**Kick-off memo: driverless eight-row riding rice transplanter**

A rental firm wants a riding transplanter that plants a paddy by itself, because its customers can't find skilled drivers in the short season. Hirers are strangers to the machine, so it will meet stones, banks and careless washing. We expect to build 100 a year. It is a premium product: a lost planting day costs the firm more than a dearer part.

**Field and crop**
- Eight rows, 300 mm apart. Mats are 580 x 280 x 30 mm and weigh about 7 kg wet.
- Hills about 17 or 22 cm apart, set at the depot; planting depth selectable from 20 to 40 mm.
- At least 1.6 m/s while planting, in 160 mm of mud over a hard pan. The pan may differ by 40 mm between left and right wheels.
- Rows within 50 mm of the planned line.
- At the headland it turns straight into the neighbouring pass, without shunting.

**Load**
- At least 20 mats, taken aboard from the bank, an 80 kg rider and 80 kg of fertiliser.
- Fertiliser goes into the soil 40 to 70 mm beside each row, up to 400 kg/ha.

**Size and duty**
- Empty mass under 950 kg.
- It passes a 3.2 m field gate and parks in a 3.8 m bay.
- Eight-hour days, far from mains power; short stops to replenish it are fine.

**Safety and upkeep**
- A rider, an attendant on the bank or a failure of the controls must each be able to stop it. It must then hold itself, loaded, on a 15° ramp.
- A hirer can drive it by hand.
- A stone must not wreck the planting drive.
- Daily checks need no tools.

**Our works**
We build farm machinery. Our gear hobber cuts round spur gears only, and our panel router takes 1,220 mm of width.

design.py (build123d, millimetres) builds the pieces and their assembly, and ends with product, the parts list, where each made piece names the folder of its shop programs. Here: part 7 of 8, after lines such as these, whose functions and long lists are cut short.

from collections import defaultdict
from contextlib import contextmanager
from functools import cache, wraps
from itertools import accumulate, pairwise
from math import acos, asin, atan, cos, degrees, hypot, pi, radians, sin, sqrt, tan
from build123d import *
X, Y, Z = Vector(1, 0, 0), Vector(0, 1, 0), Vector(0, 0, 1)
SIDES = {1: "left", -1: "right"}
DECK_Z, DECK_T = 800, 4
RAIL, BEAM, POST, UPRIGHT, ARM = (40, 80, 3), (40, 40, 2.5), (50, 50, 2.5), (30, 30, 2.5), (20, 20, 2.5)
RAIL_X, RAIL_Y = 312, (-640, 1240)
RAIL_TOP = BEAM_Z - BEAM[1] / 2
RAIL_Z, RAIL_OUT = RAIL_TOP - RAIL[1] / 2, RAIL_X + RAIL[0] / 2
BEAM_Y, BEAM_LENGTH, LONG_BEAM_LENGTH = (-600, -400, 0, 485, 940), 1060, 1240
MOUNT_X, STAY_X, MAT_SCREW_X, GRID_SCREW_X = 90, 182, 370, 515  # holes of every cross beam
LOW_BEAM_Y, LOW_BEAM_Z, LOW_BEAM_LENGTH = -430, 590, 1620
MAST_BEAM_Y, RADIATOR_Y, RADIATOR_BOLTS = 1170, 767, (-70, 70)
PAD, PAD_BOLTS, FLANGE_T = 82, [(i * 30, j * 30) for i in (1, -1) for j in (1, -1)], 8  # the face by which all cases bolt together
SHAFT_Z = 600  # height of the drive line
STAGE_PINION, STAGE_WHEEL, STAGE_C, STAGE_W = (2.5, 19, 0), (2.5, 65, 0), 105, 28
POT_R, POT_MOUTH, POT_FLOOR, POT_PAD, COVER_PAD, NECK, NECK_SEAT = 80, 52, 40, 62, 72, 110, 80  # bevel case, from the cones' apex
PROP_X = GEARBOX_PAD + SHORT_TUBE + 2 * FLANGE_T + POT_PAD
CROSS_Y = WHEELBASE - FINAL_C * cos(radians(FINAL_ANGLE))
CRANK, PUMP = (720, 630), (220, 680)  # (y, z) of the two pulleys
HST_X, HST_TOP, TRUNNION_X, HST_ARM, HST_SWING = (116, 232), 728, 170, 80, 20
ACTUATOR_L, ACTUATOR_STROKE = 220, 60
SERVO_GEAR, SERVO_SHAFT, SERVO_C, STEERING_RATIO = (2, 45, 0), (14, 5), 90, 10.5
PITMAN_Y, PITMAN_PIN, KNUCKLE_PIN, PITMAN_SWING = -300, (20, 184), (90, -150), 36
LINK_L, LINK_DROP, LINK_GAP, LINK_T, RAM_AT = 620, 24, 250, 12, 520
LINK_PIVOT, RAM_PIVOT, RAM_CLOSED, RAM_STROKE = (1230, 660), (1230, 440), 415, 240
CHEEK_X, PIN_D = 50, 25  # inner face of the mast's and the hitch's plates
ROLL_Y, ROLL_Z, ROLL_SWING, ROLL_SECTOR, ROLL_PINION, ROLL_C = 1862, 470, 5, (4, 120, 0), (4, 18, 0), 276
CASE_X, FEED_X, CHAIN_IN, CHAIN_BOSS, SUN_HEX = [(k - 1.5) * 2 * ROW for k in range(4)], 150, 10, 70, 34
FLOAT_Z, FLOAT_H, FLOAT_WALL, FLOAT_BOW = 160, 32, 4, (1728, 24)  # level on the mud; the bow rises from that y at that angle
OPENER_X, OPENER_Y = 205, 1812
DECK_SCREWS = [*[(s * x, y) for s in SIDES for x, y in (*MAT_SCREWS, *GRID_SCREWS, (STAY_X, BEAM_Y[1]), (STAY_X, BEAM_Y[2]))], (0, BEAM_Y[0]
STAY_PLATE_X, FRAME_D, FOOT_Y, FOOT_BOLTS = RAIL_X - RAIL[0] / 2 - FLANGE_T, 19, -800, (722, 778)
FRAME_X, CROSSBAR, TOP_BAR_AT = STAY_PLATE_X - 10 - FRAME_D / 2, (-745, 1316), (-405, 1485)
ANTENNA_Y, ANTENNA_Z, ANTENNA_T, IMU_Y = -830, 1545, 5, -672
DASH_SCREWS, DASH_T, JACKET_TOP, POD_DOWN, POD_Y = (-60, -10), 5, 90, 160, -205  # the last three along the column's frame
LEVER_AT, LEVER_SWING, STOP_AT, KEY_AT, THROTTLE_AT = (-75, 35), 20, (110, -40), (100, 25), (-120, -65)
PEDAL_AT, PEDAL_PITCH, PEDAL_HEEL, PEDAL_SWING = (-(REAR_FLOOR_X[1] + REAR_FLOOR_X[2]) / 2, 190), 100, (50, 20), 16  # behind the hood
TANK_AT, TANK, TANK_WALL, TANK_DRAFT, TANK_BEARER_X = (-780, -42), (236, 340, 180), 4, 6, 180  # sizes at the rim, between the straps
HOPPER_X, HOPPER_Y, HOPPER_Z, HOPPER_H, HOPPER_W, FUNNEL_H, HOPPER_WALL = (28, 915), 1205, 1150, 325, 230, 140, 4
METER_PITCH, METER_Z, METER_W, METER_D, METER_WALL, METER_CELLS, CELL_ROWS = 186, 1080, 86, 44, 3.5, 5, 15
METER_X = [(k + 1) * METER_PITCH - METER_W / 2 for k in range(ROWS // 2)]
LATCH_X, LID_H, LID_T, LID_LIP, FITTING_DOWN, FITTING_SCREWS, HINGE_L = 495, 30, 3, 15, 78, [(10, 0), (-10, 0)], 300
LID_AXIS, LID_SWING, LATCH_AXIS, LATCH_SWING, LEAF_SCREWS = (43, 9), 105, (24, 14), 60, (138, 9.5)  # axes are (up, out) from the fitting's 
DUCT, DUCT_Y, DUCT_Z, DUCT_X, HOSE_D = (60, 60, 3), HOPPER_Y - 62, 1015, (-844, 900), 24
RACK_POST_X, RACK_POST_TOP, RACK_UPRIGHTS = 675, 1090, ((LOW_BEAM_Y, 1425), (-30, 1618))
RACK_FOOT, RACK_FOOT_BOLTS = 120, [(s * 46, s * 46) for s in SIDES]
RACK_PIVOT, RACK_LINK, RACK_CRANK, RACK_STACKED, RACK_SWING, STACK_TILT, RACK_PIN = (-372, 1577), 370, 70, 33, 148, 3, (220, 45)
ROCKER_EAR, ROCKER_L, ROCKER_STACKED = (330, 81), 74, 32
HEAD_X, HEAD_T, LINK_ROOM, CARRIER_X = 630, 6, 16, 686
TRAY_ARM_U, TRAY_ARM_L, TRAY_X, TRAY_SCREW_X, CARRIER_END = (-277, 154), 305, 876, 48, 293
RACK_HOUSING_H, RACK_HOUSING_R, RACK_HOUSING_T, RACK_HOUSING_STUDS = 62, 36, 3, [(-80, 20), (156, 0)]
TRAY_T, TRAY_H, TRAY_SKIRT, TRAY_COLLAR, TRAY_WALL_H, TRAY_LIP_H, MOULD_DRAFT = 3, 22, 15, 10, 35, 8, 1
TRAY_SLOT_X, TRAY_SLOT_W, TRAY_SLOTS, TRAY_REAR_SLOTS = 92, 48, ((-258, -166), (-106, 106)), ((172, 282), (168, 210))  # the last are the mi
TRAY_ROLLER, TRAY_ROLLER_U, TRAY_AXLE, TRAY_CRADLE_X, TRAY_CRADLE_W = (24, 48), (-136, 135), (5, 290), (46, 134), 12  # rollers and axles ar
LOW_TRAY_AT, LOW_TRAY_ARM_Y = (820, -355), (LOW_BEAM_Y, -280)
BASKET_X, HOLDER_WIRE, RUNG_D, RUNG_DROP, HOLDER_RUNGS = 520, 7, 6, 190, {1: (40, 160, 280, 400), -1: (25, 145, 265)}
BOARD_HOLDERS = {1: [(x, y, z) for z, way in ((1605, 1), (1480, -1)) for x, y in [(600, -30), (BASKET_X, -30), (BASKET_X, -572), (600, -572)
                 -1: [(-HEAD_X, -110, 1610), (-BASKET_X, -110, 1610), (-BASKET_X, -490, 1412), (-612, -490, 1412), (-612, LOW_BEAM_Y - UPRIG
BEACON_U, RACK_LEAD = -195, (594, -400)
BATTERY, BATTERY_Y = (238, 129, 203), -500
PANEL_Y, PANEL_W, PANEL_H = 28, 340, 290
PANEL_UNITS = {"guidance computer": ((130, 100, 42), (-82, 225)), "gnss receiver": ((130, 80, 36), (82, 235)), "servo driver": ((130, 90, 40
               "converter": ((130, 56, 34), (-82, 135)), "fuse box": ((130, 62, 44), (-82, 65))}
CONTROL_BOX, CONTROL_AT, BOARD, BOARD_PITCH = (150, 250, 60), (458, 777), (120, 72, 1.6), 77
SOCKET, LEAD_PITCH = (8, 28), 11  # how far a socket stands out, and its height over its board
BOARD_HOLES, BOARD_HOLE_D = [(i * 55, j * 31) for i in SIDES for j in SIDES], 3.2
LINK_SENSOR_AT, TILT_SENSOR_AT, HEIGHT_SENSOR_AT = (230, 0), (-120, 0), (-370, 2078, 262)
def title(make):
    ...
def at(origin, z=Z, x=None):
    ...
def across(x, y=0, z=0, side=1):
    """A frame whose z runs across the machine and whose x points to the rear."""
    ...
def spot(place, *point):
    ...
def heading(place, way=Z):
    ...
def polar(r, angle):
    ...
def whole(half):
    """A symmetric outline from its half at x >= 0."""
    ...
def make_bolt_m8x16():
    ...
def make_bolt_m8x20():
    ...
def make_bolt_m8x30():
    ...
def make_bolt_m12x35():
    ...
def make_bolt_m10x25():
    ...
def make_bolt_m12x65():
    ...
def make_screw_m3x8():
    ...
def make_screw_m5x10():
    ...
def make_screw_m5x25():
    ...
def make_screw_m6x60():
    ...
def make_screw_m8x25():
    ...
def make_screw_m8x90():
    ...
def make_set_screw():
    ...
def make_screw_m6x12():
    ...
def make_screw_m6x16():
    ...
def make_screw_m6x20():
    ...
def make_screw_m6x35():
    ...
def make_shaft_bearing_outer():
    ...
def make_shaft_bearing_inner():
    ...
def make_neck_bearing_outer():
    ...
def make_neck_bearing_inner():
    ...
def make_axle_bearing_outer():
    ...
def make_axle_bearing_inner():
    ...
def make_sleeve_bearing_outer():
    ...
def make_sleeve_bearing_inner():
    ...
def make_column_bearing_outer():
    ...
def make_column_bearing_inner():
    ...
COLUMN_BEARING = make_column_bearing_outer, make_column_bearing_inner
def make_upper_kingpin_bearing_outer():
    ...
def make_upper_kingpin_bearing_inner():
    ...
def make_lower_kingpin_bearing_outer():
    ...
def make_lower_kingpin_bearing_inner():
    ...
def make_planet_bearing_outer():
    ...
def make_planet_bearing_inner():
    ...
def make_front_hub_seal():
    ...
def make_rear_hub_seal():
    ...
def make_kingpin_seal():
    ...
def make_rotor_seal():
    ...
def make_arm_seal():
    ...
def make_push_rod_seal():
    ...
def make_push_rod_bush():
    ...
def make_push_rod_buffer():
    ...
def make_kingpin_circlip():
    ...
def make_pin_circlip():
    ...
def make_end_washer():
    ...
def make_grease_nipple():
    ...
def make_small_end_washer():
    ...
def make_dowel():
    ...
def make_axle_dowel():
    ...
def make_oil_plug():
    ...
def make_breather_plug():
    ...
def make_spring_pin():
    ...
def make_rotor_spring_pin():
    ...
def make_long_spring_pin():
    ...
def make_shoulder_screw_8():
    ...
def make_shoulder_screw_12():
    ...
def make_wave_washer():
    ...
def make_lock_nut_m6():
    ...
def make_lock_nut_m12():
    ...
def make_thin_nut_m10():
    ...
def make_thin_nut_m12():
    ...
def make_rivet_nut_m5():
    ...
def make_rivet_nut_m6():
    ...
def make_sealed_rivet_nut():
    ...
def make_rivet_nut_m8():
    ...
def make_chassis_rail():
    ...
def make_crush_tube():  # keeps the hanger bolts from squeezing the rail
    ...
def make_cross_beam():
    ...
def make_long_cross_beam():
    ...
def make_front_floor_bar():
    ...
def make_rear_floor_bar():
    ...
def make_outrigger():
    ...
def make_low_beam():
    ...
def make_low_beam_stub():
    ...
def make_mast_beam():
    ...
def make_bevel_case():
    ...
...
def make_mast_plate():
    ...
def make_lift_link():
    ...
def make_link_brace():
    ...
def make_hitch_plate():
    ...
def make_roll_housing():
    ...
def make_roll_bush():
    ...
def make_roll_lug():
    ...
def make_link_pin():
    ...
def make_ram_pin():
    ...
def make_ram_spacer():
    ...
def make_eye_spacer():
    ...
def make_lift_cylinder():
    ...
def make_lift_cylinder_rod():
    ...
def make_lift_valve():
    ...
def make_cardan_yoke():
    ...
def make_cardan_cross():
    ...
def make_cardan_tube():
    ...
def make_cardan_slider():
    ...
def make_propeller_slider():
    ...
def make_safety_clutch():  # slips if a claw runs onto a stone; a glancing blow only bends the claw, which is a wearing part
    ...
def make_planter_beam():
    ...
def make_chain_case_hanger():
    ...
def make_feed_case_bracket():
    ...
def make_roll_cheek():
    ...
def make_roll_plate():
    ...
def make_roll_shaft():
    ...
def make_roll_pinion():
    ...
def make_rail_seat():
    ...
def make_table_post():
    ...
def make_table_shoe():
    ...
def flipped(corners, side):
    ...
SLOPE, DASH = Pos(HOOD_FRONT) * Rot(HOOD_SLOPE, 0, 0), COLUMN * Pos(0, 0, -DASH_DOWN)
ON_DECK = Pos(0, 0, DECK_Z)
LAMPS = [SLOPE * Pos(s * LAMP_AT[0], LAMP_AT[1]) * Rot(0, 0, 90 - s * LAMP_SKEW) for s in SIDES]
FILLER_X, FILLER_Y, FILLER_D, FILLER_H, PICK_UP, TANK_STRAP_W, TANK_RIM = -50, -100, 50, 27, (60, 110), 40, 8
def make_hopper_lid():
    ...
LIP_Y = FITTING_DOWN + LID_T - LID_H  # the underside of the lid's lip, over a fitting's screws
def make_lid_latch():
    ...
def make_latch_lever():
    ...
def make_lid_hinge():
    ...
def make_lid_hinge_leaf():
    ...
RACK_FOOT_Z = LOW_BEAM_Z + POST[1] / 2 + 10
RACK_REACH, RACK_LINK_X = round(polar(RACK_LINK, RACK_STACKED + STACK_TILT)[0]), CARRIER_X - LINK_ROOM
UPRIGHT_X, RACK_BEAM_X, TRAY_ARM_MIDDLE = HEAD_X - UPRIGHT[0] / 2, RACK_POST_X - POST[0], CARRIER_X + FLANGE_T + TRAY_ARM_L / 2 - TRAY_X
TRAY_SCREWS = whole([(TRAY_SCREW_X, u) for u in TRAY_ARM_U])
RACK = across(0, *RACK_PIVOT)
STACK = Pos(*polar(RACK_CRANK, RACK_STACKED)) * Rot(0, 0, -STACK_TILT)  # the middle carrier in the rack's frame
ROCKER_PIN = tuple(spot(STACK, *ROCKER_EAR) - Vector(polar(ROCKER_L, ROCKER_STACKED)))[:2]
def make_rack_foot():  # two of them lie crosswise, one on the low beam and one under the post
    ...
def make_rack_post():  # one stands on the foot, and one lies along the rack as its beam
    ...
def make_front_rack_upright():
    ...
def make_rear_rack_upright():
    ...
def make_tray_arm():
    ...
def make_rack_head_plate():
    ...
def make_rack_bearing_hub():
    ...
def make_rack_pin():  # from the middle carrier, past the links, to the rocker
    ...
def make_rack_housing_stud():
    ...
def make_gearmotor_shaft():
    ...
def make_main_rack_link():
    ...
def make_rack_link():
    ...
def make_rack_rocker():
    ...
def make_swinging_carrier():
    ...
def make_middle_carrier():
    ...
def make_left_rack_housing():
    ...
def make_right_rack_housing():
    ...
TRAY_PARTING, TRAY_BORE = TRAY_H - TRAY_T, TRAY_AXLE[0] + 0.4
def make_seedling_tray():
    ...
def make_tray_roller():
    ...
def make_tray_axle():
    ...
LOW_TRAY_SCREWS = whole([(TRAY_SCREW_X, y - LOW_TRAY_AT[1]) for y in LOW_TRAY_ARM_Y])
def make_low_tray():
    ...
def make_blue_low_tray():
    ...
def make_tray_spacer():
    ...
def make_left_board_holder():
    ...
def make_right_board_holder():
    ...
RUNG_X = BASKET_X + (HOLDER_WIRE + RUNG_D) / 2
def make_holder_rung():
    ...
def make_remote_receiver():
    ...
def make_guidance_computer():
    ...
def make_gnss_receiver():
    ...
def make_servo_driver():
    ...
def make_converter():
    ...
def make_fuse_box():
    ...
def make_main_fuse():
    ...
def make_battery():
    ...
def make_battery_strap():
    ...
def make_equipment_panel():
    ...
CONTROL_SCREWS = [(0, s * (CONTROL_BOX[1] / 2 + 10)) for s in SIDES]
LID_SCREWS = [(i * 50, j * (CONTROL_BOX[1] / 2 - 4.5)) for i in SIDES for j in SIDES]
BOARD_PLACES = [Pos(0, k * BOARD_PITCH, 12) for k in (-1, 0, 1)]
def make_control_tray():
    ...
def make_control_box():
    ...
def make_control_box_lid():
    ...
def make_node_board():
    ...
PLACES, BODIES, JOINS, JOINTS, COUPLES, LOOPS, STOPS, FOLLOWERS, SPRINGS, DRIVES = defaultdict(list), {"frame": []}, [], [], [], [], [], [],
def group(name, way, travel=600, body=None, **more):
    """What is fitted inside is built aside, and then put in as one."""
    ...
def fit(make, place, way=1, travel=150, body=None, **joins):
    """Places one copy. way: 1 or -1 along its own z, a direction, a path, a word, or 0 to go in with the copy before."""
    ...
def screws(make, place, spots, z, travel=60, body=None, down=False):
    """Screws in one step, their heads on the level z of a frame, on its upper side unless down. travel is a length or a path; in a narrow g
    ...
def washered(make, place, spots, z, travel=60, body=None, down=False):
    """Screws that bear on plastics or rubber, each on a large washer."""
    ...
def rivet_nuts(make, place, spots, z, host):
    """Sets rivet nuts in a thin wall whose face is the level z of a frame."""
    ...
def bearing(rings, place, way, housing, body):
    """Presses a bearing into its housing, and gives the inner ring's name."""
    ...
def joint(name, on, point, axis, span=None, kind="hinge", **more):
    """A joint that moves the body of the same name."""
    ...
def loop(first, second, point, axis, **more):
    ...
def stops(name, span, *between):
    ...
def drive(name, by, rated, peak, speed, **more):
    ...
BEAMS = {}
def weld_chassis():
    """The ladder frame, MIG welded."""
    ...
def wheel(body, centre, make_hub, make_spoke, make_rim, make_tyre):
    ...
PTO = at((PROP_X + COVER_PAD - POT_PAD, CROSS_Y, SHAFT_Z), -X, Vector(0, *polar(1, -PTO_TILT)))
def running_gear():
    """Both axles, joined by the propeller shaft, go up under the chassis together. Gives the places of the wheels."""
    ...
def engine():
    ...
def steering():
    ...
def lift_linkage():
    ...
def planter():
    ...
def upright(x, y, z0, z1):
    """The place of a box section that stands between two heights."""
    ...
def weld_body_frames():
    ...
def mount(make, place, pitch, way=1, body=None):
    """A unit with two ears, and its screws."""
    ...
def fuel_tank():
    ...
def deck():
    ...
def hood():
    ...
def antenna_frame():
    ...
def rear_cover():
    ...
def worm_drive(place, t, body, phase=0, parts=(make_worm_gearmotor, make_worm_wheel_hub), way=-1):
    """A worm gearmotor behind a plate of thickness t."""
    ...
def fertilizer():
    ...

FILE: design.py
def hopper_lid(name, place, hopper):
    rear, front = (at((spot(place, LATCH_X, 0).X, HOPPER_Y + s * HOPPER_W / 2, HOPPER_Z + HOPPER_H - FITTING_DOWN), Y * s, X * -s) for s in SIDES)

    def fitting(makes, wall, body):
        rivet_nuts(make_sealed_rivet_nut, wall, FITTING_SCREWS, 0, hopper)
        unit = fit(makes[0], wall), fit(makes[1], wall, 0, body=body)
        screws(make_screw_m6x12, wall, FITTING_SCREWS, 2)
        return unit

    hinge = fitting((make_lid_hinge, make_lid_hinge_leaf), rear, name)
    lid = fit(make_hopper_lid, place * Pos(0, 0, HOPPER_H + LID_T - LID_H), body=name)
    screws(make_screw_m5x10, Pos(spot(rear, 0, LIP_Y, LEAF_SCREWS[1])), whole([(LEAF_SCREWS[0], 0)]), LID_T, body=name)
    latch = fitting((make_lid_latch, make_latch_lever), front, f"{name} latch")
    joint(f"{name} latch", "frame", spot(front, 0, *LATCH_AXIS), X, (0, LATCH_SWING), holds_by=list(latch))
    joint(name, "frame", spot(rear, 0, *LID_AXIS), -X, (0, LID_SWING), after={f"{name} latch": LATCH_SWING})
    stops(name, [0], lid, hopper)
    stops(name, [LID_SWING], *hinge)


def tray_nuts(place, fixings, arms):
    for arm, (_, y) in zip(arms, fixings):
        rivet_nuts(make_rivet_nut_m6, place, [p for p in fixings if p[1] == y], 0, arm)


def seedling_tray(body, place):
    with group(body, [Z * 25, X * place.position.X], body=body):
        fit(make_seedling_tray, place)
        for end, u in zip(("front", "rear"), TRAY_ROLLER_U):
            name, axis = f"{body} {end} rollers", place * across(0, u, TRAY_PARTING)
            rollers = [fit(make_tray_roller, axis * Pos(0, 0, x - TRAY_ROLLER[1] / 2), heading(place), 40, name) for x in (-TRAY_SLOT_X, 0, TRAY_SLOT_X)]
            fit(make_tray_axle, axis * Pos(0, 0, -TRAY_AXLE[1] / 2), 1, 340, name, press=rollers)
            joint(name, body, axis.position, X)
    washered(make_screw_m6x35, place, TRAY_SCREWS, TRAY_H, body=body)


def rack_stand(s):
    """The welded post with its head plate and its wire basket. Gives the bearing hub and the low tray's arms."""
    head, rear = across(s * HEAD_X, *RACK_PIVOT), RACK_UPRIGHTS[1][0]
    base = fit(make_rack_foot, Pos(s * RACK_POST_X, LOW_BEAM_Y, RACK_FOOT_Z))
    post = fit(make_rack_post, upright(s * RACK_POST_X, LOW_BEAM_Y, RACK_FOOT_Z + 10, RACK_POST_TOP), Z, weld=base)
    beam = fit(make_rack_post, at((s * RACK_BEAM_X, (LOW_BEAM_Y + rear) / 2, RACK_POST_TOP - POST[1] / 2), Z, Y), X * -s, weld=post)
    low_arms = [fit(make_tray_arm, at((s * (LOW_TRAY_AT[0] + TRAY_ARM_MIDDLE), y, RACK_POST_TOP + ARM[1] / 2), Z, X * s), weld=under) for y, under in zip(LOW_TRAY_ARM_Y, (post, beam))]
    legs = [fit(make, upright(s * UPRIGHT_X, y, RACK_POST_TOP, z), Z, weld=beam) for make, (y, z) in zip((make_front_rack_upright, make_rear_rack_upright), RACK_UPRIGHTS)]
    face = fit(make_rack_head_plate, head * Pos(0, 0, -HEAD_T * (s < 0)), X * s, weld=legs)
    hub_ring = fit(make_rack_bearing_hub, across(s * (HEAD_X + HEAD_T), *RACK_PIVOT, s), weld=face)
    for u, v in RACK_HOUSING_STUDS:
        fit(make_rack_housing_stud, at(spot(head, u, v), X * -s), weld=face)
    wire = fit(make_left_board_holder, Pos(), -X, weld=legs[1]) if s > 0 else fit(make_right_board_holder, Pos(), X, weld=[face, legs[0]])
    start, end = (Vector(s * RUNG_X, y, z) for _, y, z in BOARD_HOLDERS[s][1:3])
    way = (end - start).normalized()
    for along in HOLDER_RUNGS[s]:
        fit(make_holder_rung, at(start + way * along, way.cross(X), X * s), -1, 220, weld=[wire, *legs[:1] * (s > 0 and along == rear - LOW_BEAM_Y)])
    return hub_ring, low_arms


def rack(s):
    """Three trays on two parallelograms: a worm gearmotor swings them from a stack into one rail."""
    name, outward, stack = f"{SIDES[s]} rack", Rot(90 - 90 * s, 0, 0), RACK * STACK
    middle, rocker, link_layer, trays = f"{name} middle tray", f"{name} rocker", Pos(0, 0, s * (CARRIER_X - LINK_ROOM / 2)), []

    def carrier(make, level, body):
        u, v = polar(level * RACK_LINK, RACK_STACKED + STACK_TILT)
        centre = stack * Pos(u - level * RACK_REACH, v, s * (CARRIER_X + FLANGE_T / 2))
        floor = at(spot(centre, 0, ARM[1] / 2, s * (TRAY_X - CARRIER_X - FLANGE_T / 2)), heading(stack, Y), X)
        with group(f"{body} frame", X * s, 500, body):
            with group(f"{body} carrier", Z):
                bar = fit(make, centre * Rot(0, 0, 180 * (level < 0)))
                arms = [fit(make_tray_arm, at(spot(centre, u, 0, s * (FLANGE_T + TRAY_ARM_L) / 2), heading(stack, Y), X * s), X * s, weld=bar) for u in TRAY_ARM_U]
                if not level:
                    fit(make_rack_pin, at(spot(stack, *ROCKER_EAR, s * CARRIER_X), X * -s), weld=bar)
            tray_nuts(floor, TRAY_SCREWS, arms)
            if s < 0 < level:
                fit(make_remote_receiver, at(spot(centre, BEACON_U, 0, -FLANGE_T / 2), heading(stack, Y), X))
                fit(make_screw_m6x12, centre * Pos(BEACON_U, 0, -FLANGE_T / 2 - 3) * outward)
        trays.append((body, floor))

    def pins(place, spots, x, t, body):
        """Shoulder screws through links into a plate whose face lies at x, locked by nuts behind it."""
        screws(make_shoulder_screw_12, place, spots, s * (x - LINK_ROOM * t / abs(t)), 40, body, s * t > 0)
        screws(make_thin_nut_m10, place, spots, s * (x + t), 30, body, s * t < 0)

    with group(name, X * s, 900):
        with group(f"{name} stand", Z):
            hub_ring, low_arms = rack_stand(s)
        low = at((s * LOW_TRAY_AT[0], LOW_TRAY_AT[1], RACK_POST_TOP + ARM[1]), Z, X * s)
        tray_nuts(low, LOW_TRAY_SCREWS, low_arms[::s])
        screws(make_tray_spacer, low, LOW_TRAY_SCREWS, 0)
        fit(make_low_tray if s > 0 else make_blue_low_tray, low, [Z * 25, X * low.position.X])
        washered(make_screw_m6x35, low, LOW_TRAY_SCREWS, TRAY_H)
        motor = worm_drive(across(s * HEAD_X, *RACK_PIVOT) * outward * Rot(0, 0, 180), HEAD_T, name, s * RACK_STACKED, way=[X * -s * 5, Z * 300])
        inside = at((s * HEAD_X, *RACK_PIVOT), X * -s, Y * -s)
        fit(make_left_rack_housing if s > 0 else make_right_rack_housing, inside, [X * -s * 37, Z * 400])
        washered(make_screw_m6x12, inside, flipped(RACK_HOUSING_STUDS, -s), RACK_HOUSING_H + 0.05, 30)  # the formed crown comes out so much thicker
        inner = bearing(COLUMN_BEARING, RACK * Pos(0, 0, s * (RACK_LINK_X - 14)) * Rot(0, 0, RACK_STACKED) * outward, 1, hub_ring, name)
        joint(name, "frame", (RACK * link_layer).position, X, (0, RACK_SWING))
        joint(middle, name, (stack * link_layer).position, X)
        with group(f"{name} linkage", X * s, 500, name):
            with group(f"{name} crank", X * s):
                crank = fit(make_main_rack_link, stack * link_layer * Rot(0, 0, RACK_STACKED + STACK_TILT))
                fit(make_gearmotor_shaft, RACK * Pos(0, 0, s * (HEAD_X - 45)) * Rot(0, 0, RACK_STACKED) * outward, -1, weld=crank, press=inner, clamp=motor[1])
            carrier(make_middle_carrier, 0, middle)
            pins(stack, [(0, 0)], CARRIER_X, FLANGE_T, middle)
            for level, tag in ((1, "top"), (-1, "bottom")):
                body, link = f"{name} {tag} tray", f"{name} {tag} link"
                (u, v), (du, dv) = polar(level * RACK_LINK, RACK_STACKED + STACK_TILT), (-level * size for size in RACK_PIN)
                carrier(make_swinging_carrier, level, body)
                fit(make_rack_link, stack * link_layer * Pos(du + u / 2, dv + v / 2) * Rot(0, 0, RACK_STACKED + STACK_TILT), X * -s, body=link)
                pins(stack, [(du, dv)], CARRIER_X, FLANGE_T, middle)
                pins(stack, [(u, v), (u + du, v + dv)], CARRIER_X, FLANGE_T, body)
                joint(body, name, spot(stack * link_layer, u, v), X)
                joint(link, middle, spot(stack * link_layer, du, dv), X)
                loop(link, body, spot(stack * link_layer, u + du, v + dv), X)
            pivot = RACK * Pos(*ROCKER_PIN, s * (HEAD_X + HEAD_T + LINK_ROOM / 2)) * Rot(0, 0, ROCKER_STACKED)
            fit(make_rack_rocker, pivot * Pos(ROCKER_L / 2, 0), X * -s, body=rocker)
            screws(make_shoulder_screw_12, stack, [ROCKER_EAR], s * (HEAD_X + HEAD_T), 40, middle, s > 0)
        pins(RACK, [ROCKER_PIN], HEAD_X + HEAD_T, -HEAD_T, "frame")
        joint(rocker, "frame", pivot.position, X)
        loop(rocker, middle, spot(pivot, ROCKER_L, 0), X)
        for its_tray in trays:
            seedling_tray(*its_tray)
    for side in SIDES:
        screws(make_bolt_m10x25, Pos(s * RACK_POST_X, LOW_BEAM_Y, RACK_FOOT_Z), flipped(RACK_FOOT_BOLTS, side), side * 10, 40, down=side < 0)
    drive(name, motor, 60, 90, 36)  # runs only while its key on the remote is held


CONTROL = Pos(*CONTROL_AT, RAIL_TOP)

def electrics():
    fit(make_equipment_panel, across(0, 0, DECK_Z), Z)
    screws(make_bolt_m8x20, ON_DECK, whole([(MOUNT_X, 0)]), 2)
    for make in (make_guidance_computer, make_gnss_receiver, make_servo_driver, make_converter, make_fuse_box):
        (length, _, _), (x, z) = PANEL_UNITS[title(make).lower()]
        place = at((x, PANEL_Y, DECK_Z + z), -Y, X)
        rivet_nuts(make_rivet_nut_m5, place, whole([(length / 2 + 10, 0)]), 0, "Equipment panel-1")
        mount(make, place, length + 20, X * (x / abs(x)))
    fit(make_battery, Pos(0, BATTERY_Y, DECK_Z))
    fit(make_battery_strap, across(0, BATTERY_Y, DECK_Z), Z, 250)
    screws(make_screw_m6x16, ON_DECK, [(0, y) for y in BEAM_Y[:2]], 2)
    fit(make_main_fuse, Pos(-95, BATTERY_Y + 40, DECK_Z + BATTERY[2] + 2), clamp="Battery-1")
    with group("control box", Z):
        fit(make_control_box, CONTROL)
        for place in BOARD_PLACES:
            fit(make_node_board, CONTROL * place)
            screws(make_screw_m3x8, CONTROL * place, BOARD_HOLES, BOARD[2])
        fit(make_control_box_lid, CONTROL * Pos(0, 0, CONTROL_BOX[2]))
        screws(make_screw_m5x10, CONTROL, LID_SCREWS, CONTROL_BOX[2] + 3)
    screws(make_screw_m5x10, CONTROL, CONTROL_SCREWS, 3)


def cable(d, *corners, finish="black rubber"):
    """A cable or hose with rounded corners. A corner is a point on the frame, or (body, point). Its ties, clips and plugs are not drawn."""
    ends = [(c[0], Vector(c[1])) if isinstance(c, tuple) and len(c) == 2 else ("frame", Vector(c)) for c in corners]
    legs = [b - a for (_, a), (_, b) in zip(ends, ends[1:])]
    room = [leg.length * (0.95 if k in (0, len(legs) - 1) else 0.48) for k, leg in enumerate(legs)]
    through = [(*ends[0], legs[0])]
    for k, (body, corner) in enumerate(ends[1:-1]):
        back = min(6 * d, room[k], room[k + 1])
        through += [(body, corner - legs[k].normalized() * back, legs[k]), (body, corner + legs[k + 1].normalized() * back, legs[k + 1])]
    return {"d": d, "finish": finish, "through": [[body, list(point), list(way.normalized())] for body, point, way in [*through, (*ends[-1], legs[-1])]]}


def panel_port(unit, u, v=0, out=50):
    """The first two corners of a lead that leaves a unit on the equipment panel."""
    (_, _, height), (x, z) = PANEL_UNITS[unit]
    return [Vector(x + u, PANEL_Y - height - run, DECK_Z + z + v) for run in (0, out)]


def socket_port(board, way, z):
    """The first three corners of a lead that leaves the control box, and runs up or down to a height."""
    start = spot(CONTROL * BOARD_PLACES[board], -CONTROL_BOX[0] / 2 - SOCKET[0], way * LEAD_PITCH, SOCKET[1])
    return [start, start - X * 33, Vector(start.X - 33, start.Y, z)]


def power_cables():
    post = DECK_Z + BATTERY[2] + 13
    return [
        cable(10, (-95, BATTERY_Y + 84, post), (-95, -380, post), (-137, -200, 880), *panel_port("fuse box", -55, 15)[::-1], finish="red rubber"),
        cable(12, (-109, BATTERY_Y + 40, post), (-155, BATTERY_Y + 40, post), (-155, -355, post), (-155, -355, 736), (-155, 400, 736), (-20, 500, 670), (-20, 585, 670), (40, 585, 670), finish="red rubber"),  # starter
        cable(12, (102, BATTERY_Y + 40, post), (155, BATTERY_Y + 40, post), (155, -355, post), (155, -355, 736), (155, -150, 736), (45, -60, 736), (45, 380, 736), (10, 480, 620), (10, 605, 620)),  # earth, to the engine
        cable(10, (95, BATTERY_Y + 47, post), (95, -390, post), (-60, -300, post), (-104, -130, 880), *panel_port("fuse box", -22, 15)[::-1]),
        cable(12, *panel_port("fuse box", -50, -15, 110), (-132, -126, 736), (-132, 440, 736), (-110, 490, 740), (-110, 542, 740)),  # alternator, starter relay, stop solenoid, governor, senders
        cable(7, *panel_port("fuse box", -36, -15, 130), (-118, -146, 763), (-360, -146, 763), (-360, -90, 700), (-360, 560, 700), (-440, 670, 700), (-440, 670, 771), (-440, RADIATOR_Y - 45, 771)),  # radiator fan
        cable(10, *panel_port("fuse box", 55, 15, 40), *panel_port("servo driver", -20, -25, 44)[::-1]),
        cable(6, *panel_port("fuse box", 8, 20, 26), *panel_port("converter", 8, 0, 36)[::-1]),
        cable(6, *panel_port("converter", 30, 0, 34), *panel_port("guidance computer", 30, -30, 26)[::-1]),
        cable(6, *panel_port("guidance computer", 50, 20, 24), *panel_port("gnss receiver", -45, 10, 30)[::-1]),
        cable(6, *panel_port("guidance computer", 50, -30, 24), *panel_port("servo driver", -45, 25, 26)[::-1]),
        cable(6, *panel_port("guidance computer", -5, -30, 42), *panel_port("fuse box", -5, 20, 40)[::-1]),  # CAN, and the watchdog's contact in the stop loop
        *[cable(10, *panel_port("fuse box", 10 + 12 * k, -15, 122 - 12 * k), (12 * k - 72, 12 * k - 138, 763), (380 - 11 * k, 12 * k - 138, 763), (380 - 11 * k, -70, 700), (380 - 11 * k, 560, 700 - 11 * k),
                *socket_port(k, -2, 700 - 11 * k)[::-1]) for k in range(3)],  # supply and CAN of the node boards
    ]


def hood_cables():
    def down_the_frame(s, unit):
        x = s * (FRAME_X - 16)
        return [(s * 20, CROSSBAR[0], ANTENNA_Z - 45), (s * 20, CROSSBAR[0], CROSSBAR[1] + 45), (s * 40, CROSSBAR[0] + 14, CROSSBAR[1]), (x, CROSSBAR[0] + 14, CROSSBAR[1]), (x, FOOT_Y + 8, 830), (x, FOOT_Y + 8, 712),
                (x, -420, 712), (s * 138, -335, 712), (s * 138, -335, 1045), *panel_port(unit, s * 40, 10)[::-1]]

    def through_the_dash(x):
        return [spot(DASH, x, -70, 45), spot(DASH, x, -70, -50), *panel_port("guidance computer", 10 + 3 * x, 35, 60)[::-1]]

    return [
        cable(5, (45, ANTENNA_Y, ANTENNA_Z + 19), (45, ANTENNA_Y, ANTENNA_Z - 30), *down_the_frame(1, "gnss receiver")),
        cable(5, (-20, IMU_Y + 52.5, ANTENNA_Z + 20), (-20, IMU_Y + 75, ANTENNA_Z + 20), (-20, IMU_Y + 75, ANTENNA_Z - 20), *down_the_frame(-1, "guidance computer")),
        cable(10, spot(SERVO_CASE, SERVO_C, 29, -95), spot(SERVO_CASE, SERVO_C, 70, -95), (SERVO_C + 30, -120, 830), (SERVO_C + 30, -70, 850), *panel_port("servo driver", 38, 0, 58)[::-1]),  # motor and encoder
        cable(5, spot(SERVO_CASE, 0, 27, 46), spot(SERVO_CASE, 0, 60, 46), *panel_port("guidance computer", 18, -10, 70)[::-1]),  # steering angle
        cable(5, spot(COLUMN, 55, POD_Y, -POD_DOWN), spot(COLUMN, 55, POD_Y, -POD_DOWN - 22), spot(COLUMN, 4, -70, -POD_DOWN - 22), *through_the_dash(4)[1:]),
        cable(4, spot(DASH, LEVER_AT[0], LEVER_AT[1] - 22, 40), spot(DASH, LEVER_AT[0], -30, 40), *through_the_dash(-4)),
        cable(6, spot(DASH, *STOP_AT, DASH_T), spot(DASH, *STOP_AT, -60), (20, -85, 960), *panel_port("fuse box", 40, 20, 69)[::-1]),
        cable(6, spot(DASH, *KEY_AT, DASH_T), spot(DASH, *KEY_AT, -75), (40, -100, 950), *panel_port("fuse box", 44, 2, 80)[::-1]),
        cable(4, spot(DASH, *THROTTLE_AT, DASH_T), spot(DASH, *THROTTLE_AT, -50), *panel_port("guidance computer", -25, 35, 50)[::-1]),
        *[cable(5, lamp.position, spot(lamp, 0, 0, -26), (s * 90, -330, 1110), (-70 + 6 * s, -220, 1060), *panel_port("fuse box", 24 + 5 * s, 20, 85)[::-1]) for s, lamp in zip(SIDES, LAMPS)],
    ]


def node_cables():
    def up_the_rack(s, y):
        return [(s * 350, y, 655), (s * RACK_LEAD[0], y, 655)]

    def along_the_link(x):
        start = Vector(x, LINK_PIVOT[0], LINK_PIVOT[1] + LINK_GAP)
        return [(x, 1080, 860), (x, 1180, 860), start + Z * 60, ("top link", start + LINK_WAY * 150 + Z * 40), ("top link", start + LINK_WAY * 480 + Z * 40), ("hitch", Vector(x - 45, HITCH.Y, HITCH.Z + LINK_GAP + 20)), ("hitch", Vector(x - 45, HITCH.Y, 580))]

    top, stack, (u, v) = "right rack top tray", RACK * STACK, polar(RACK_LINK, RACK_STACKED + STACK_TILT)
    feeler, pedal = Vector(HEIGHT_SENSOR_AT) + Vector(11, 0, 20), Vector(*PEDAL_AT, DECK_Z)
    clutch, valve = spot(PTO, NECK + 70, 0, 0), Vector(RAIL_X, RADIATOR_Y, RAIL_TOP + 53)
    return [
        *[cable(7, *socket_port(0, k, 655), *[(350, 440, 655), (350, 440, 520), (-350, 440, 520), (-350, 440, 655)] * (s < 0), (s * 350, 150, 655), (s * 350, 100, 682), (s * 350, -200, 682), *up_the_rack(s, RACK_LEAD[1]),
                (s * RACK_LEAD[0], RACK_LEAD[1], 1120), (s * 612, RACK_PIVOT[0] + 100, 1220), (s * 612, RACK_PIVOT[0] + 100, RACK_PIVOT[1] + 38 * s - 24)) for k, s in ((-1, 1), (0, -1))],
        cable(6, *socket_port(0, 1, 640), (350, 425, 640), (350, 425, 520), (-150, 425, 520), (-150, 425, 755), (pedal.X, 340, 755), pedal + Vector(0, 4, -45), pedal + Y * 4),  # through the pedal's contact
        cable(6, pedal - Y * 4, pedal - Vector(0, 4, 95), (-140, 2 * STAGE_C, 705), (-140, 2 * STAGE_C, SHAFT_Z + 65)),  # to the brake
        cable(6, (-140, 2 * STAGE_C + 65, SHAFT_Z), (-140, 380, SHAFT_Z), (150, 380, SHAFT_Z - 25), (150, 2 * STAGE_C + 128, SHAFT_Z - 25)),  # and on to the HST's bypass valve
        cable(6, *socket_port(0, 2, 648), (342, 885, 648), (260, 885, 648), (PROP_X, 960, 700), (PROP_X, 1100, 790), (PROP_X, 1250, 790), *[("rear axle", clutch - heading(PTO, Y) * far) for far in (100, 53)]),  # planting clutch
        cable(7, *socket_port(1, -1, 885), (240, 600, 885), (150, 525, 885), (150, 525, 738), (130, 460, 742), (130, 414, 742)),  # HST actuator
        *[cable(6, *socket_port(1, k, 845), valve + Vector(0, s * 46, 36), valve + Y * s * 46) for k, s in ((0, -1), (1, 1))],  # lift valve
        cable(7, *socket_port(1, 2, 860), (342, 1080, 860), *along_the_link(-84), ("hitch", (-380, ROLL_Y - 39, 580)), ("hitch", (-380, ROLL_Y - 39, ROLL_Z + 64))),  # levelling motor
        cable(5, *socket_port(2, -2, 868), (342, 1070, 868), (-82, 1070, 850), (-82, 1240, 830), ("top link", spot(LINK_SENSOR, -90, 45, 11)), ("top link", spot(LINK_SENSOR, 0, 45, 11)), ("top link", spot(LINK_SENSOR, 0, 20, 11))),
        cable(5, ("top link", spot(LINK_SENSOR, 0, -20, 11)), ("top link", spot(LINK_SENSOR, 0, -46, 11)), *along_the_link(-77)[4:], ("level", (TILT_SENSOR_AT[0], ROLL_Y + 21, 560)),
              ("level", (TILT_SENSOR_AT[0], ROLL_Y + 21, ROLL_Z + 20))),
        cable(5, *[("level", corner) for corner in ((TILT_SENSOR_AT[0], ROLL_Y + 21, ROLL_Z - 20), (TILT_SENSOR_AT[0], ROLL_Y + 21, 335), (feeler.X, ROLL_Y + 21, 335), (feeler.X, feeler.Y, 335), feeler)]),
        *[cable(6, *socket_port(2, k, 660 + 30 * (s < 0)), *[(342, 895, 662), (250, 895, 662), (-300, 920, 662), (-300, 1010, 662)] * (s < 0), (s * 370, 1010, 662), ("rear axle", (s * 370, CROSS_Y - 33, SHAFT_Z + 41.5))) for k, s in ((-1, 1), (0, -1))],  # side clutches
        cable(7, *socket_port(2, 1, 880), (342, DUCT_Y - 36, 880), (342, DUCT_Y - 36, 990), (DUCT_X[0] + 60, DUCT_Y - 36, 990), (DUCT_X[0] - 33, DUCT_Y - 55, 990), (DUCT_X[0] - 33, DUCT_Y - 55, METER_Z - 64)),
        cable(7, *socket_port(2, 2, 890), (355, DUCT_Y - 36, 890), (355, DUCT_Y - 36, 985), (DUCT_X[1] - 30, DUCT_Y - 36, 985), (DUCT_X[1] + 20, DUCT_Y - 42, 965), (DUCT_X[1] + 145, DUCT_Y + 10, 965), (DUCT_X[1] + 145, DUCT_Y + 10, 1012.6)),
        cable(4, (top, spot(stack, BEACON_U, v + 22, -652)), (top, spot(stack, BEACON_U, v, -652)), (top, spot(stack, u + 20, v, -652)), ("right rack", spot(stack, u + 10, v - 35, -652)),
              ("right rack", spot(RACK, *polar(150, RACK_STACKED), -648)), spot(RACK, 45, -45, -648), (-648, -385, 1400), (-RACK_LEAD[0], -390, 1280), *up_the_rack(-1, -390)[::-1], (-120, -360, 655), (-120, -360, 850),
              *panel_port("fuse box", -20, -15)[::-1]),  # remote stop
    ]


def hoses():
    pick_up, port = Vector(TANK_AT) + Vector(PICK_UP), Vector(RAIL_X, RADIATOR_Y, RAIL_TOP + 62)
    ram = at((0, *RAM_PIVOT), X, RAM_EYE - Vector(0, *RAM_PIVOT))
    openers = sorted(x + s * OPENER_X for x in CASE_X for s in SIDES)
    return [
        cable(8, pick_up + Z * 680, pick_up + Z * 885, (pick_up.X, 175, 885), (pick_up.X, 175, 640), (-250, 175, 640), (-250, 520, 640), (-100, 550, 640), (-100, 605, 640)),  # fuel
        *[cable(28, (x, y, z), (-RAIL_OUT - 4, y, z)) for x, y, z in ((-145, 720, 875), (-160, 760, 648))],  # coolant
        *[cable(12, (x, 290, 635), (x, y, 635), (x, y, 550), (end, y, 550), (end, 570, 590), (end, RADIATOR_Y - 135, 590)) for x, y, end in ((135, 470, -385), (157, 490, -363))],  # oil cooler
        *[cable(12, (x, 145, 690), (x, -120, 690), (x, y, 652), (end, y, 652)) for x, y, end in ((150, PITMAN_Y, 65), (175, PITMAN_Y - 25, 60))],  # steering booster
        *[cable(12, (195 + 18 * k, 290, 690), (195 + 18 * k, 535, 690), (195 + 18 * k, 535, 865), (300 + 15 * k, 660, 865), port + Vector(16 * k - 8, -12, 47), port + Vector(16 * k - 8, -12, 0)) for k in range(2)],  # lift valve
        cable(12, port + Y * 14, port + Vector(0, 14, 60), (290, 990, 878), (-90, 1125, 800), (-90, 1125, 620), (-90, 1215, 560), (-90, 1215, 335), ("ram", spot(ram, 46, -100, 0)), ("ram", spot(ram, 46, -35, 0))),  # lift cylinder
        *[cable(HOSE_D, (x, HOPPER_Y + 11, DUCT_Z), (x, 1385, DUCT_Z), (to * 1.3 if abs(to) < 100 else to, 1480, 915), ("level", (to * 1.2 if abs(to) < 100 else to, 1660, 520)),
                (f"float {k // 2 + 1}", (to, OPENER_Y, 370)), (f"float {k // 2 + 1}", (to, OPENER_Y, FLOAT_Z + 25)), finish="#a9adb0 plastic")
          for k, (x, to) in enumerate(zip(sorted(s * x for x in METER_X for s in SIDES), openers))],  # fertilizer
    ]


def build_machine():
    """Puts the whole machine together, and gives its wheels with their tyres."""
    with group("chassis", Z):
        weld_chassis()
        fit(make_steering_gear_plate, STEERING_BOX * Pos(0, 0, -FLANGE_T), Y, weld="Low beam-1")
        fit(make_actuator_anchor, across(TRUNNION_X - HST_ARM, PUMP[0] + ACTUATOR_L, HST_TOP + 10), -Y, weld=BEAMS[BEAM_Y[3]])
        fit(make_control_tray, CONTROL * Pos(0, 0, -5), -1, weld=["Outrigger-3", BEAMS[BEAM_Y[4]]])
        for s, x in zip(SIDES, (CHEEK_X, -CHEEK_X - FLANGE_T)):
            fit(make_mast_plate, across(x, *LINK_PIVOT), Y, weld="Mast beam-1")
            fit(make_rack_foot, Pos(s * RACK_POST_X, LOW_BEAM_Y, RACK_FOOT_Z - 10) * Rot(0, 0, 90), weld="Low beam-1")
        weld_body_frames()
    for y, beam in BEAMS.items():
        for make, spots in ((make_rivet_nut_m6, DECK_SCREWS), (make_rivet_nut_m8, whole([(MOUNT_X, v) for v in BEAM_Y[2:]]))):
            rivet_nuts(make, ON_DECK, [p for p in spots if p[1] == y], -DECK_T, beam)
    for k, s in enumerate(SIDES):
        rivet_nuts(make_rivet_nut_m8, Pos(s * RAIL_X, RADIATOR_Y), [(0, y) for y in RADIATOR_BOLTS], RAIL_TOP, f"Chassis rail-{k + 1}")
        rivet_nuts(make_rivet_nut_m6, Pos(), [(TANK_AT[0] + s * TANK_BEARER_X, TANK_AT[1])], RAIL_TOP, f"Tank bearer-{k + 1}")
    hubs = running_gear()
    engine()
    steering()
    fit(make_lift_valve, Pos(RAIL_X, RADIATOR_Y, RAIL_TOP))
    screws(make_bolt_m8x16, Pos(RAIL_X, RADIATOR_Y, RAIL_TOP), [(0, y) for y in RADIATOR_BOLTS], 4)
    for name, place in hubs.items():
        wheel(name, place, *((make_front_hub, make_front_spoke, make_front_rim, make_front_tyre) if "front" in name else (make_rear_hub, make_rear_spoke, make_rear_rim, make_rear_tyre)))
    lift_linkage()
    planter()
    fuel_tank()
    deck()
    electrics()
    hood()
    rear_cover()
    fertilizer()
    antenna_frame()
    for s in SIDES:
        rack(s)
    return [[name, f"{'Front' if 'front' in name else 'Rear'} tyre-{1 + name.startswith('right')}"] for name in hubs]


if __name__ == "__main__":
    tyres = build_machine()
    assembly = Compound(children=[
        *[place * make_bolt_m8x16() for place in PLACES["Bolt m8x16"]],  # Bolt m8x16
        *[place * make_bolt_m8x20() for place in PLACES["Bolt m8x20"]],  # Bolt m8x20
        *[place * make_bolt_m8x30() for place in PLACES["Bolt m8x30"]],  # Bolt m8x30
        *[place * make_bolt_m12x35() for place in PLACES["Bolt m12x35"]],  # Bolt m12x35
        *[place * make_bolt_m10x25() for place in PLACES["Bolt m10x25"]],  # Bolt m10x25
        *[place * make_bolt_m12x65() for place in PLACES["Bolt m12x65"]],  # Bolt m12x65
        *[place * make_screw_m3x8() for place in PLACES["Screw m3x8"]],  # Screw m3x8
        *[place * make_screw_m5x10() for place in PLACES["Screw m5x10"]],  # Screw m5x10
        *[place * make_screw_m5x25() for place in PLACES["Screw m5x25"]],  # Screw m5x25
        *[place * make_screw_m6x60() for place in PLACES["Screw m6x60"]],  # Screw m6x60
        *[place * make_screw_m8x25() for place in PLACES["Screw m8x25"]],  # Screw m8x25
        *[place * make_screw_m8x90() for place in PLACES["Screw m8x90"]],  # Screw m8x90
        *[place * make_set_screw() for place in PLACES["Set screw"]],  # Set screw
        *[place * make_screw_m6x12() for place in PLACES["Screw m6x12"]],  # Screw m6x12
        *[place * make_screw_m6x16() for place in PLACES["Screw m6x16"]],  # Screw m6x16
        *[place * make_screw_m6x20() for place in PLACES["Screw m6x20"]],  # Screw m6x20
        *[place * make_screw_m6x35() for place in PLACES["Screw m6x35"]],  # Screw m6x35
        *[place * make_shaft_bearing_outer() for place in PLACES["Shaft bearing outer"]],  # Shaft bearing outer
        *[place * make_shaft_bearing_inner() for place in PLACES["Shaft bearing inner"]],  # Shaft bearing inner
        *[place * make_neck_bearing_outer() for place in PLACES["Neck bearing outer"]],  # Neck bearing outer
        *[place * make_neck_bearing_inner() for place in PLACES["Neck bearing inner"]],  # Neck bearing inner
        *[place * make_axle_bearing_outer() for place in PLACES["Axle bearing outer"]],  # Axle bearing outer
        *[place * make_axle_bearing_inner() for place in PLACES["Axle bearing inner"]],  # Axle bearing inner
        *[place * make_sleeve_bearing_outer() for place in PLACES["Sleeve bearing outer"]],  # Sleeve bearing outer
        *[place * make_sleeve_bearing_inner() for place in PLACES["Sleeve bearing inner"]],  # Sleeve bearing inner
        *[place * make_column_bearing_outer() for place in PLACES["Column bearing outer"]],  # Column bearing outer
        *[place * make_column_bearing_inner() for place in PLACES["Column bearing inner"]],  # Column bearing inner
        *[place * make_upper_kingpin_bearing_outer() for place in PLACES["Upper kingpin bearing outer"]],  # Upper kingpin bearing outer
        *[place * make_upper_kingpin_bearing_inner() for place in PLACES["Upper kingpin bearing inner"]],  # Upper kingpin bearing inner
        *[place * make_lower_kingpin_bearing_outer() for place in PLACES["Lower kingpin bearing outer"]],  # Lower kingpin bearing outer
        *[place * make_lower_kingpin_bearing_inner() for place in PLACES["Lower kingpin bearing inner"]],  # Lower kingpin bearing inner
        *[place * make_planet_bearing_outer() for place in PLACES["Planet bearing outer"]],  # Planet bearing outer
        *[place * make_planet_bearing_inner() for place in PLACES["Planet bearing inner"]],  # Planet bearing inner
        *[place * make_front_hub_seal() for place in PLACES["Front hub seal"]],  # Front hub seal
        *[place * make_rear_hub_seal() for place in PLACES["Rear hub seal"]],  # Rear hub seal
        *[place * make_kingpin_seal() for place in PLACES["Kingpin seal"]],  # Kingpin seal
        *[place * make_rotor_seal() for place in PLACES["Rotor seal"]],  # Rotor seal
        *[place * make_arm_seal() for place in PLACES["Arm seal"]],  # Arm seal
        *[place * make_push_rod_seal() for place in PLACES["Push rod seal"]],  # Push rod seal
        *[place * make_push_rod_bush() for place in PLACES["Push rod bush"]],  # Push rod bush
        *[place * make_push_rod_buffer() for place in PLACES["Push rod buffer"]],  # Push rod buffer
        *[place * make_kingpin_circlip() for place in PLACES["Kingpin circlip"]],  # Kingpin circlip
        *[place * make_pin_circlip() for place in PLACES["Pin circlip"]],  # Pin circlip
        *[place * make_end_washer() for place in PLACES["End washer"]],  # End washer
        *[place * make_grease_nipple() for place in PLACES["Grease nipple"]],  # Grease nipple
        *[place * make_small_end_washer() for place in PLACES["Small end washer"]],  # Small end washer
        *[place * make_dowel() for place in PLACES["Dowel"]],  # Dowel
        *[place * make_axle_dowel() for place in PLACES["Axle dowel"]],  # Axle dowel
        *[place * make_oil_plug() for place in PLACES["Oil plug"]],  # Oil plug
        *[place * make_breather_plug() for place in PLACES["Breather plug"]],  # Breather plug
        *[place * make_spring_pin() for place in PLACES["Spring pin"]],  # Spring pin
        *[place * make_rotor_spring_pin() for place in PLACES["Rotor spring pin"]],  # Rotor spring pin
        *[place * make_long_spring_pin() for place in PLACES["Long spring pin"]],  # Long spring pin
        *[place * make_shoulder_screw_8() for place in PLACES["Shoulder screw 8"]],  # Shoulder screw 8
        *[place * make_shoulder_screw_12() for place in PLACES["Shoulder screw 12"]],  # Shoulder screw 12
        *[place * make_wave_washer() for place in PLACES["Wave washer"]],  # Wave washer
        *[place * make_lock_nut_m6() for place in PLACES["Lock nut m6"]],  # Lock nut m6
        *[place * make_lock_nut_m12() for place in PLACES["Lock nut m12"]],  # Lock nut m12
        *[place * make_thin_nut_m10() for place in PLACES["Thin nut m10"]],  # Thin nut m10
        *[place * make_thin_nut_m12() for place in PLACES["Thin nut m12"]],  # Thin nut m12
        *[place * make_rivet_nut_m5() for place in PLACES["Rivet nut m5"]],  # Rivet nut m5
        *[place * make_rivet_nut_m6() for place in PLACES["Rivet nut m6"]],  # Rivet nut m6
        *[place * make_sealed_rivet_nut() for place in PLACES["Sealed rivet nut"]],  # Sealed rivet nut
        *[place * make_rivet_nut_m8() for place in PLACES["Rivet nut m8"]],  # Rivet nut m8
        *[place * make_chassis_rail() for place in PLACES["Chassis rail"]],  # Chassis rail
        *[place * make_crush_tube() for place in PLACES["Crush tube"]],  # Crush tube
        *[place * make_cross_beam() for place in PLACES["Cross beam"]],  # Cross beam
        *[place * make_long_cross_beam() for place in PLACES["Long cross beam"]],  # Long cross beam
        *[place * make_front_floor_bar() for place in PLACES["Front floor bar"]],  # Front floor bar
        *[place * make_rear_floor_bar() for place in PLACES["Rear floor bar"]],  # Rear floor bar
        *[place * make_outrigger() for place in PLACES["Outrigger"]],  # Outrigger
        *[place * make_low_beam() for place in PLACES["Low beam"]],  # Low beam
        *[place * make_low_beam_stub() for place in PLACES["Low beam stub"]],  # Low beam stub
        *[place * make_mast_beam() for place in PLACES["Mast beam"]],  # Mast beam
        *[place * make_bevel_case() for place in PLACES["Bevel case"]],  # Bevel case
        *[place * make_take_off_case() for place in PLACES["Take off case"]],  # Take off case
        *[place * make_bevel_cover() for place in PLACES["Bevel cover"]],  # Bevel cover
        *[place * make_take_off_cover() for place in PLACES["Take off cover"]],  # Take off cover
        *[place * make_kingpin_housing() for place in PLACES["Kingpin housing"]],  # Kingpin housing
        *[place * make_left_gearbox_half() for place in PLACES["Left gearbox half"]],  # Left gearbox half
        *[place * make_right_gearbox_half() for place in PLACES["Right gearbox half"]],  # Right gearbox half
        *[place * make_inner_final_case() for place in PLACES["Inner final case"]],  # Inner final case
        *[place * make_outer_final_case() for place in PLACES["Outer final case"]],  # Outer final case
        *[place * make_stage_pinion() for place in PLACES["Stage pinion"]],  # Stage pinion
        *[place * make_stage_gear() for place in PLACES["Stage gear"]],  # Stage gear
        *[place * make_differential_gear() for place in PLACES["Differential gear"]],  # Differential gear
        *[place * make_final_pinion() for place in PLACES["Final pinion"]],  # Final pinion
        *[place * make_final_gear() for place in PLACES["Final gear"]],  # Final gear
        *[place * make_bevel_pinion() for place in PLACES["Bevel pinion"]],  # Bevel pinion
        *[place * make_bevel_gear() for place in PLACES["Bevel gear"]],  # Bevel gear
        *[place * make_take_off_gear() for place in PLACES["Take off gear"]],  # Take off gear
        *[place * make_carrier_sleeve() for place in PLACES["Carrier sleeve"]],  # Carrier sleeve
        *[place * make_half_shaft() for place in PLACES["Half shaft"]],  # Half shaft
        *[place * make_long_half_shaft() for place in PLACES["Long half shaft"]],  # Long half shaft
        *[place * make_input_shaft() for place in PLACES["Input shaft"]],  # Input shaft
        *[place * make_lay_shaft() for place in PLACES["Lay shaft"]],  # Lay shaft
        *[place * make_kingpin_shaft() for place in PLACES["Kingpin shaft"]],  # Kingpin shaft
        *[place * make_front_axle_shaft() for place in PLACES["Front axle shaft"]],  # Front axle shaft
        *[place * make_propeller_shaft() for place in PLACES["Propeller shaft"]],  # Propeller shaft
        *[place * make_rear_cross_shaft() for place in PLACES["Rear cross shaft"]],  # Rear cross shaft
        *[place * make_stub_shaft() for place in PLACES["Stub shaft"]],  # Stub shaft
        *[place * make_clutch_shaft() for place in PLACES["Clutch shaft"]],  # Clutch shaft
        *[place * make_feed_shaft() for place in PLACES["Feed shaft"]],  # Feed shaft
        *[place * make_rear_axle_shaft() for place in PLACES["Rear axle shaft"]],  # Rear axle shaft
        *[place * make_take_off_spacer() for place in PLACES["Take off spacer"]],  # Take off spacer
        *[place * make_input_spacer() for place in PLACES["Input spacer"]],  # Input spacer
        *[place * make_lay_spacer() for place in PLACES["Lay spacer"]],  # Lay spacer
        *[place * make_differential_spacer() for place in PLACES["Differential spacer"]],  # Differential spacer
        *[place * make_axle_spacer() for place in PLACES["Axle spacer"]],  # Axle spacer
        *[place * make_kingpin_spacer() for place in PLACES["Kingpin spacer"]],  # Kingpin spacer
        *[place * make_front_seal_sleeve() for place in PLACES["Front seal sleeve"]],  # Front seal sleeve
        *[place * make_rear_seal_sleeve() for place in PLACES["Rear seal sleeve"]],  # Rear seal sleeve
        *[place * make_kingpin() for place in PLACES["Kingpin"]],  # Kingpin
        *[place * make_differential() for place in PLACES["Differential"]],  # Differential
        *[place * make_axle_flange() for place in PLACES["Axle flange"]],  # Axle flange
        *[place * make_bearing_retainer() for place in PLACES["Bearing retainer"]],  # Bearing retainer
        *[place * make_axle_hanger() for place in PLACES["Axle hanger"]],  # Axle hanger
        *[place * make_short_axle_tube() for place in PLACES["Short axle tube"]],  # Short axle tube
        *[place * make_hanger_tube() for place in PLACES["Hanger tube"]],  # Hanger tube
        *[place * make_front_axle_tube() for place in PLACES["Front axle tube"]],  # Front axle tube
        *[place * make_rear_axle_tube() for place in PLACES["Rear axle tube"]],  # Rear axle tube
        *[place * make_rear_axle_beam() for place in PLACES["Rear axle beam"]],  # Rear axle beam
        *[place * make_axle_foot() for place in PLACES["Axle foot"]],  # Axle foot
        *[place * make_axle_leg() for place in PLACES["Axle leg"]],  # Axle leg
        *[place * make_cradle_bar() for place in PLACES["Cradle bar"]],  # Cradle bar
        *[place * make_axle_sole() for place in PLACES["Axle sole"]],  # Axle sole
        *[place * make_clutch_housing() for place in PLACES["Clutch housing"]],  # Clutch housing
        *[place * make_clutch_rotor() for place in PLACES["Clutch rotor"]],  # Clutch rotor
        *[place * make_change_gear_case() for place in PLACES["Change gear case"]],  # Change gear case

        *[place * make_small_change_gear() for place in PLACES["Small change gear"]],  # Small change gear
        *[place * make_large_change_gear() for place in PLACES["Large change gear"]],  # Large change gear
        *[place * make_brake_housing() for place in PLACES["Brake housing"]],  # Brake housing
        *[place * make_brake_disc() for place in PLACES["Brake disc"]],  # Brake disc
        *[place * make_front_rim() for place in PLACES["Front rim"]],  # Front rim
        *[place * make_rear_rim() for place in PLACES["Rear rim"]],  # Rear rim
        *[place * make_front_tyre() for place in PLACES["Front tyre"]],  # Front tyre
        *[place * make_rear_tyre() for place in PLACES["Rear tyre"]],  # Rear tyre
        *[place * make_front_spoke() for place in PLACES["Front spoke"]],  # Front spoke
        *[place * make_rear_spoke() for place in PLACES["Rear spoke"]],  # Rear spoke
        *[place * make_front_hub() for place in PLACES["Front hub"]],  # Front hub
        *[place * make_rear_hub() for place in PLACES["Rear hub"]],  # Rear hub
        *[place * make_engine_stay() for place in PLACES["Engine stay"]],  # Engine stay
        *[place * make_engine() for place in PLACES["Engine"]],  # Engine
        *[place * make_crankshaft() for place in PLACES["Crankshaft"]],  # Crankshaft
        *[place * make_engine_mount() for place in PLACES["Engine mount"]],  # Engine mount
        *[place * make_tail_pipe() for place in PLACES["Tail pipe"]],  # Tail pipe
        *[place * make_hst_case() for place in PLACES["Hst case"]],  # Hst case
        *[place * make_hst_motor_shaft() for place in PLACES["Hst motor shaft"]],  # Hst motor shaft
        *[place * make_hst_pump_shaft() for place in PLACES["Hst pump shaft"]],  # Hst pump shaft
        *[place * make_hst_trunnion() for place in PLACES["Hst trunnion"]],  # Hst trunnion
        *[place * make_hst_lever() for place in PLACES["Hst lever"]],  # Hst lever
        *[place * make_washer_m6() for place in PLACES["Washer m6"]],  # Washer m6
        *[place * make_actuator_anchor() for place in PLACES["Actuator anchor"]],  # Actuator anchor
        *[place * make_actuator_body() for place in PLACES["Actuator body"]],  # Actuator body
        *[place * make_actuator_rod() for place in PLACES["Actuator rod"]],  # Actuator rod
        *[place * make_pulley() for place in PLACES["Pulley"]],  # Pulley
        *[place * make_drive_belt() for place in PLACES["Drive belt"]],  # Drive belt
        *[place * make_radiator() for place in PLACES["Radiator"]],  # Radiator
        *[place * make_steering_gear() for place in PLACES["Steering gear"]],  # Steering gear
        *[place * make_steering_input() for place in PLACES["Steering input"]],  # Steering input
        *[place * make_steering_output() for place in PLACES["Steering output"]],  # Steering output
        *[place * make_steering_gear_plate() for place in PLACES["Steering gear plate"]],  # Steering gear plate
        *[place * make_pitman_arm() for place in PLACES["Pitman arm"]],  # Pitman arm
        *[place * make_knuckle_arm() for place in PLACES["Knuckle arm"]],  # Knuckle arm
        *[place * make_rod_end() for place in PLACES["Rod end"]],  # Rod end
        *[place * make_rod_end_ball() for place in PLACES["Rod end ball"]],  # Rod end ball
        *[place * make_tie_rod() for place in PLACES["Tie rod"]],  # Tie rod
        *[place * make_steering_servo() for place in PLACES["Steering servo"]],  # Steering servo
        *[place * make_steering_servo_shaft() for place in PLACES["Steering servo shaft"]],  # Steering servo shaft
        *[place * make_servo_gear() for place in PLACES["Servo gear"]],  # Servo gear
        *[place * make_column_gear() for place in PLACES["Column gear"]],  # Column gear
        *[place * make_servo_plate() for place in PLACES["Servo plate"]],  # Servo plate
        *[place * make_servo_gear_cover() for place in PLACES["Servo gear cover"]],  # Servo gear cover
        *[place * make_steering_sensor() for place in PLACES["Steering sensor"]],  # Steering sensor
        *[place * make_steering_sensor_hub() for place in PLACES["Steering sensor hub"]],  # Steering sensor hub
        *[place * make_steering_column() for place in PLACES["Steering column"]],  # Steering column
        *[place * make_steering_wheel() for place in PLACES["Steering wheel"]],  # Steering wheel
        *[place * make_mast_plate() for place in PLACES["Mast plate"]],  # Mast plate
        *[place * make_lift_link() for place in PLACES["Lift link"]],  # Lift link
        *[place * make_link_brace() for place in PLACES["Link brace"]],  # Link brace
        *[place * make_hitch_plate() for place in PLACES["Hitch plate"]],  # Hitch plate
        *[place * make_roll_housing() for place in PLACES["Roll housing"]],  # Roll housing
        *[place * make_roll_bush() for place in PLACES["Roll bush"]],  # Roll bush
        *[place * make_roll_lug() for place in PLACES["Roll lug"]],  # Roll lug
        *[place * make_link_pin() for place in PLACES["Link pin"]],  # Link pin
        *[place * make_ram_pin() for place in PLACES["Ram pin"]],  # Ram pin
        *[place * make_ram_spacer() for place in PLACES["Ram spacer"]],  # Ram spacer
        *[place * make_eye_spacer() for place in PLACES["Eye spacer"]],  # Eye spacer
        *[place * make_lift_cylinder() for place in PLACES["Lift cylinder"]],  # Lift cylinder
        *[place * make_lift_cylinder_rod() for place in PLACES["Lift cylinder rod"]],  # Lift cylinder rod
        *[place * make_lift_valve() for place in PLACES["Lift valve"]],  # Lift valve
        *[place * make_cardan_yoke() for place in PLACES["Cardan yoke"]],  # Cardan yoke
        *[place * make_cardan_cross() for place in PLACES["Cardan cross"]],  # Cardan cross
        *[place * make_cardan_tube() for place in PLACES["Cardan tube"]],  # Cardan tube
        *[place * make_cardan_slider() for place in PLACES["Cardan slider"]],  # Cardan slider
        *[place * make_propeller_slider() for place in PLACES["Propeller slider"]],  # Propeller slider
        *[place * make_safety_clutch() for place in PLACES["Safety clutch"]],  # Safety clutch
        *[place * make_planter_beam() for place in PLACES["Planter beam"]],  # Planter beam
        *[place * make_chain_case_hanger() for place in PLACES["Chain case hanger"]],  # Chain case hanger
        *[place * make_feed_case_bracket() for place in PLACES["Feed case bracket"]],  # Feed case bracket
        *[place * make_roll_cheek() for place in PLACES["Roll cheek"]],  # Roll cheek
        *[place * make_roll_plate() for place in PLACES["Roll plate"]],  # Roll plate
        *[place * make_roll_shaft() for place in PLACES["Roll shaft"]],  # Roll shaft
        *[place * make_roll_pinion() for place in PLACES["Roll pinion"]],  # Roll pinion
        *[place * make_rail_seat() for place in PLACES["Rail seat"]],  # Rail seat
        *[place * make_table_post() for place in PLACES["Table post"]],  # Table post
        *[place * make_table_shoe() for place in PLACES["Table shoe"]],  # Table shoe
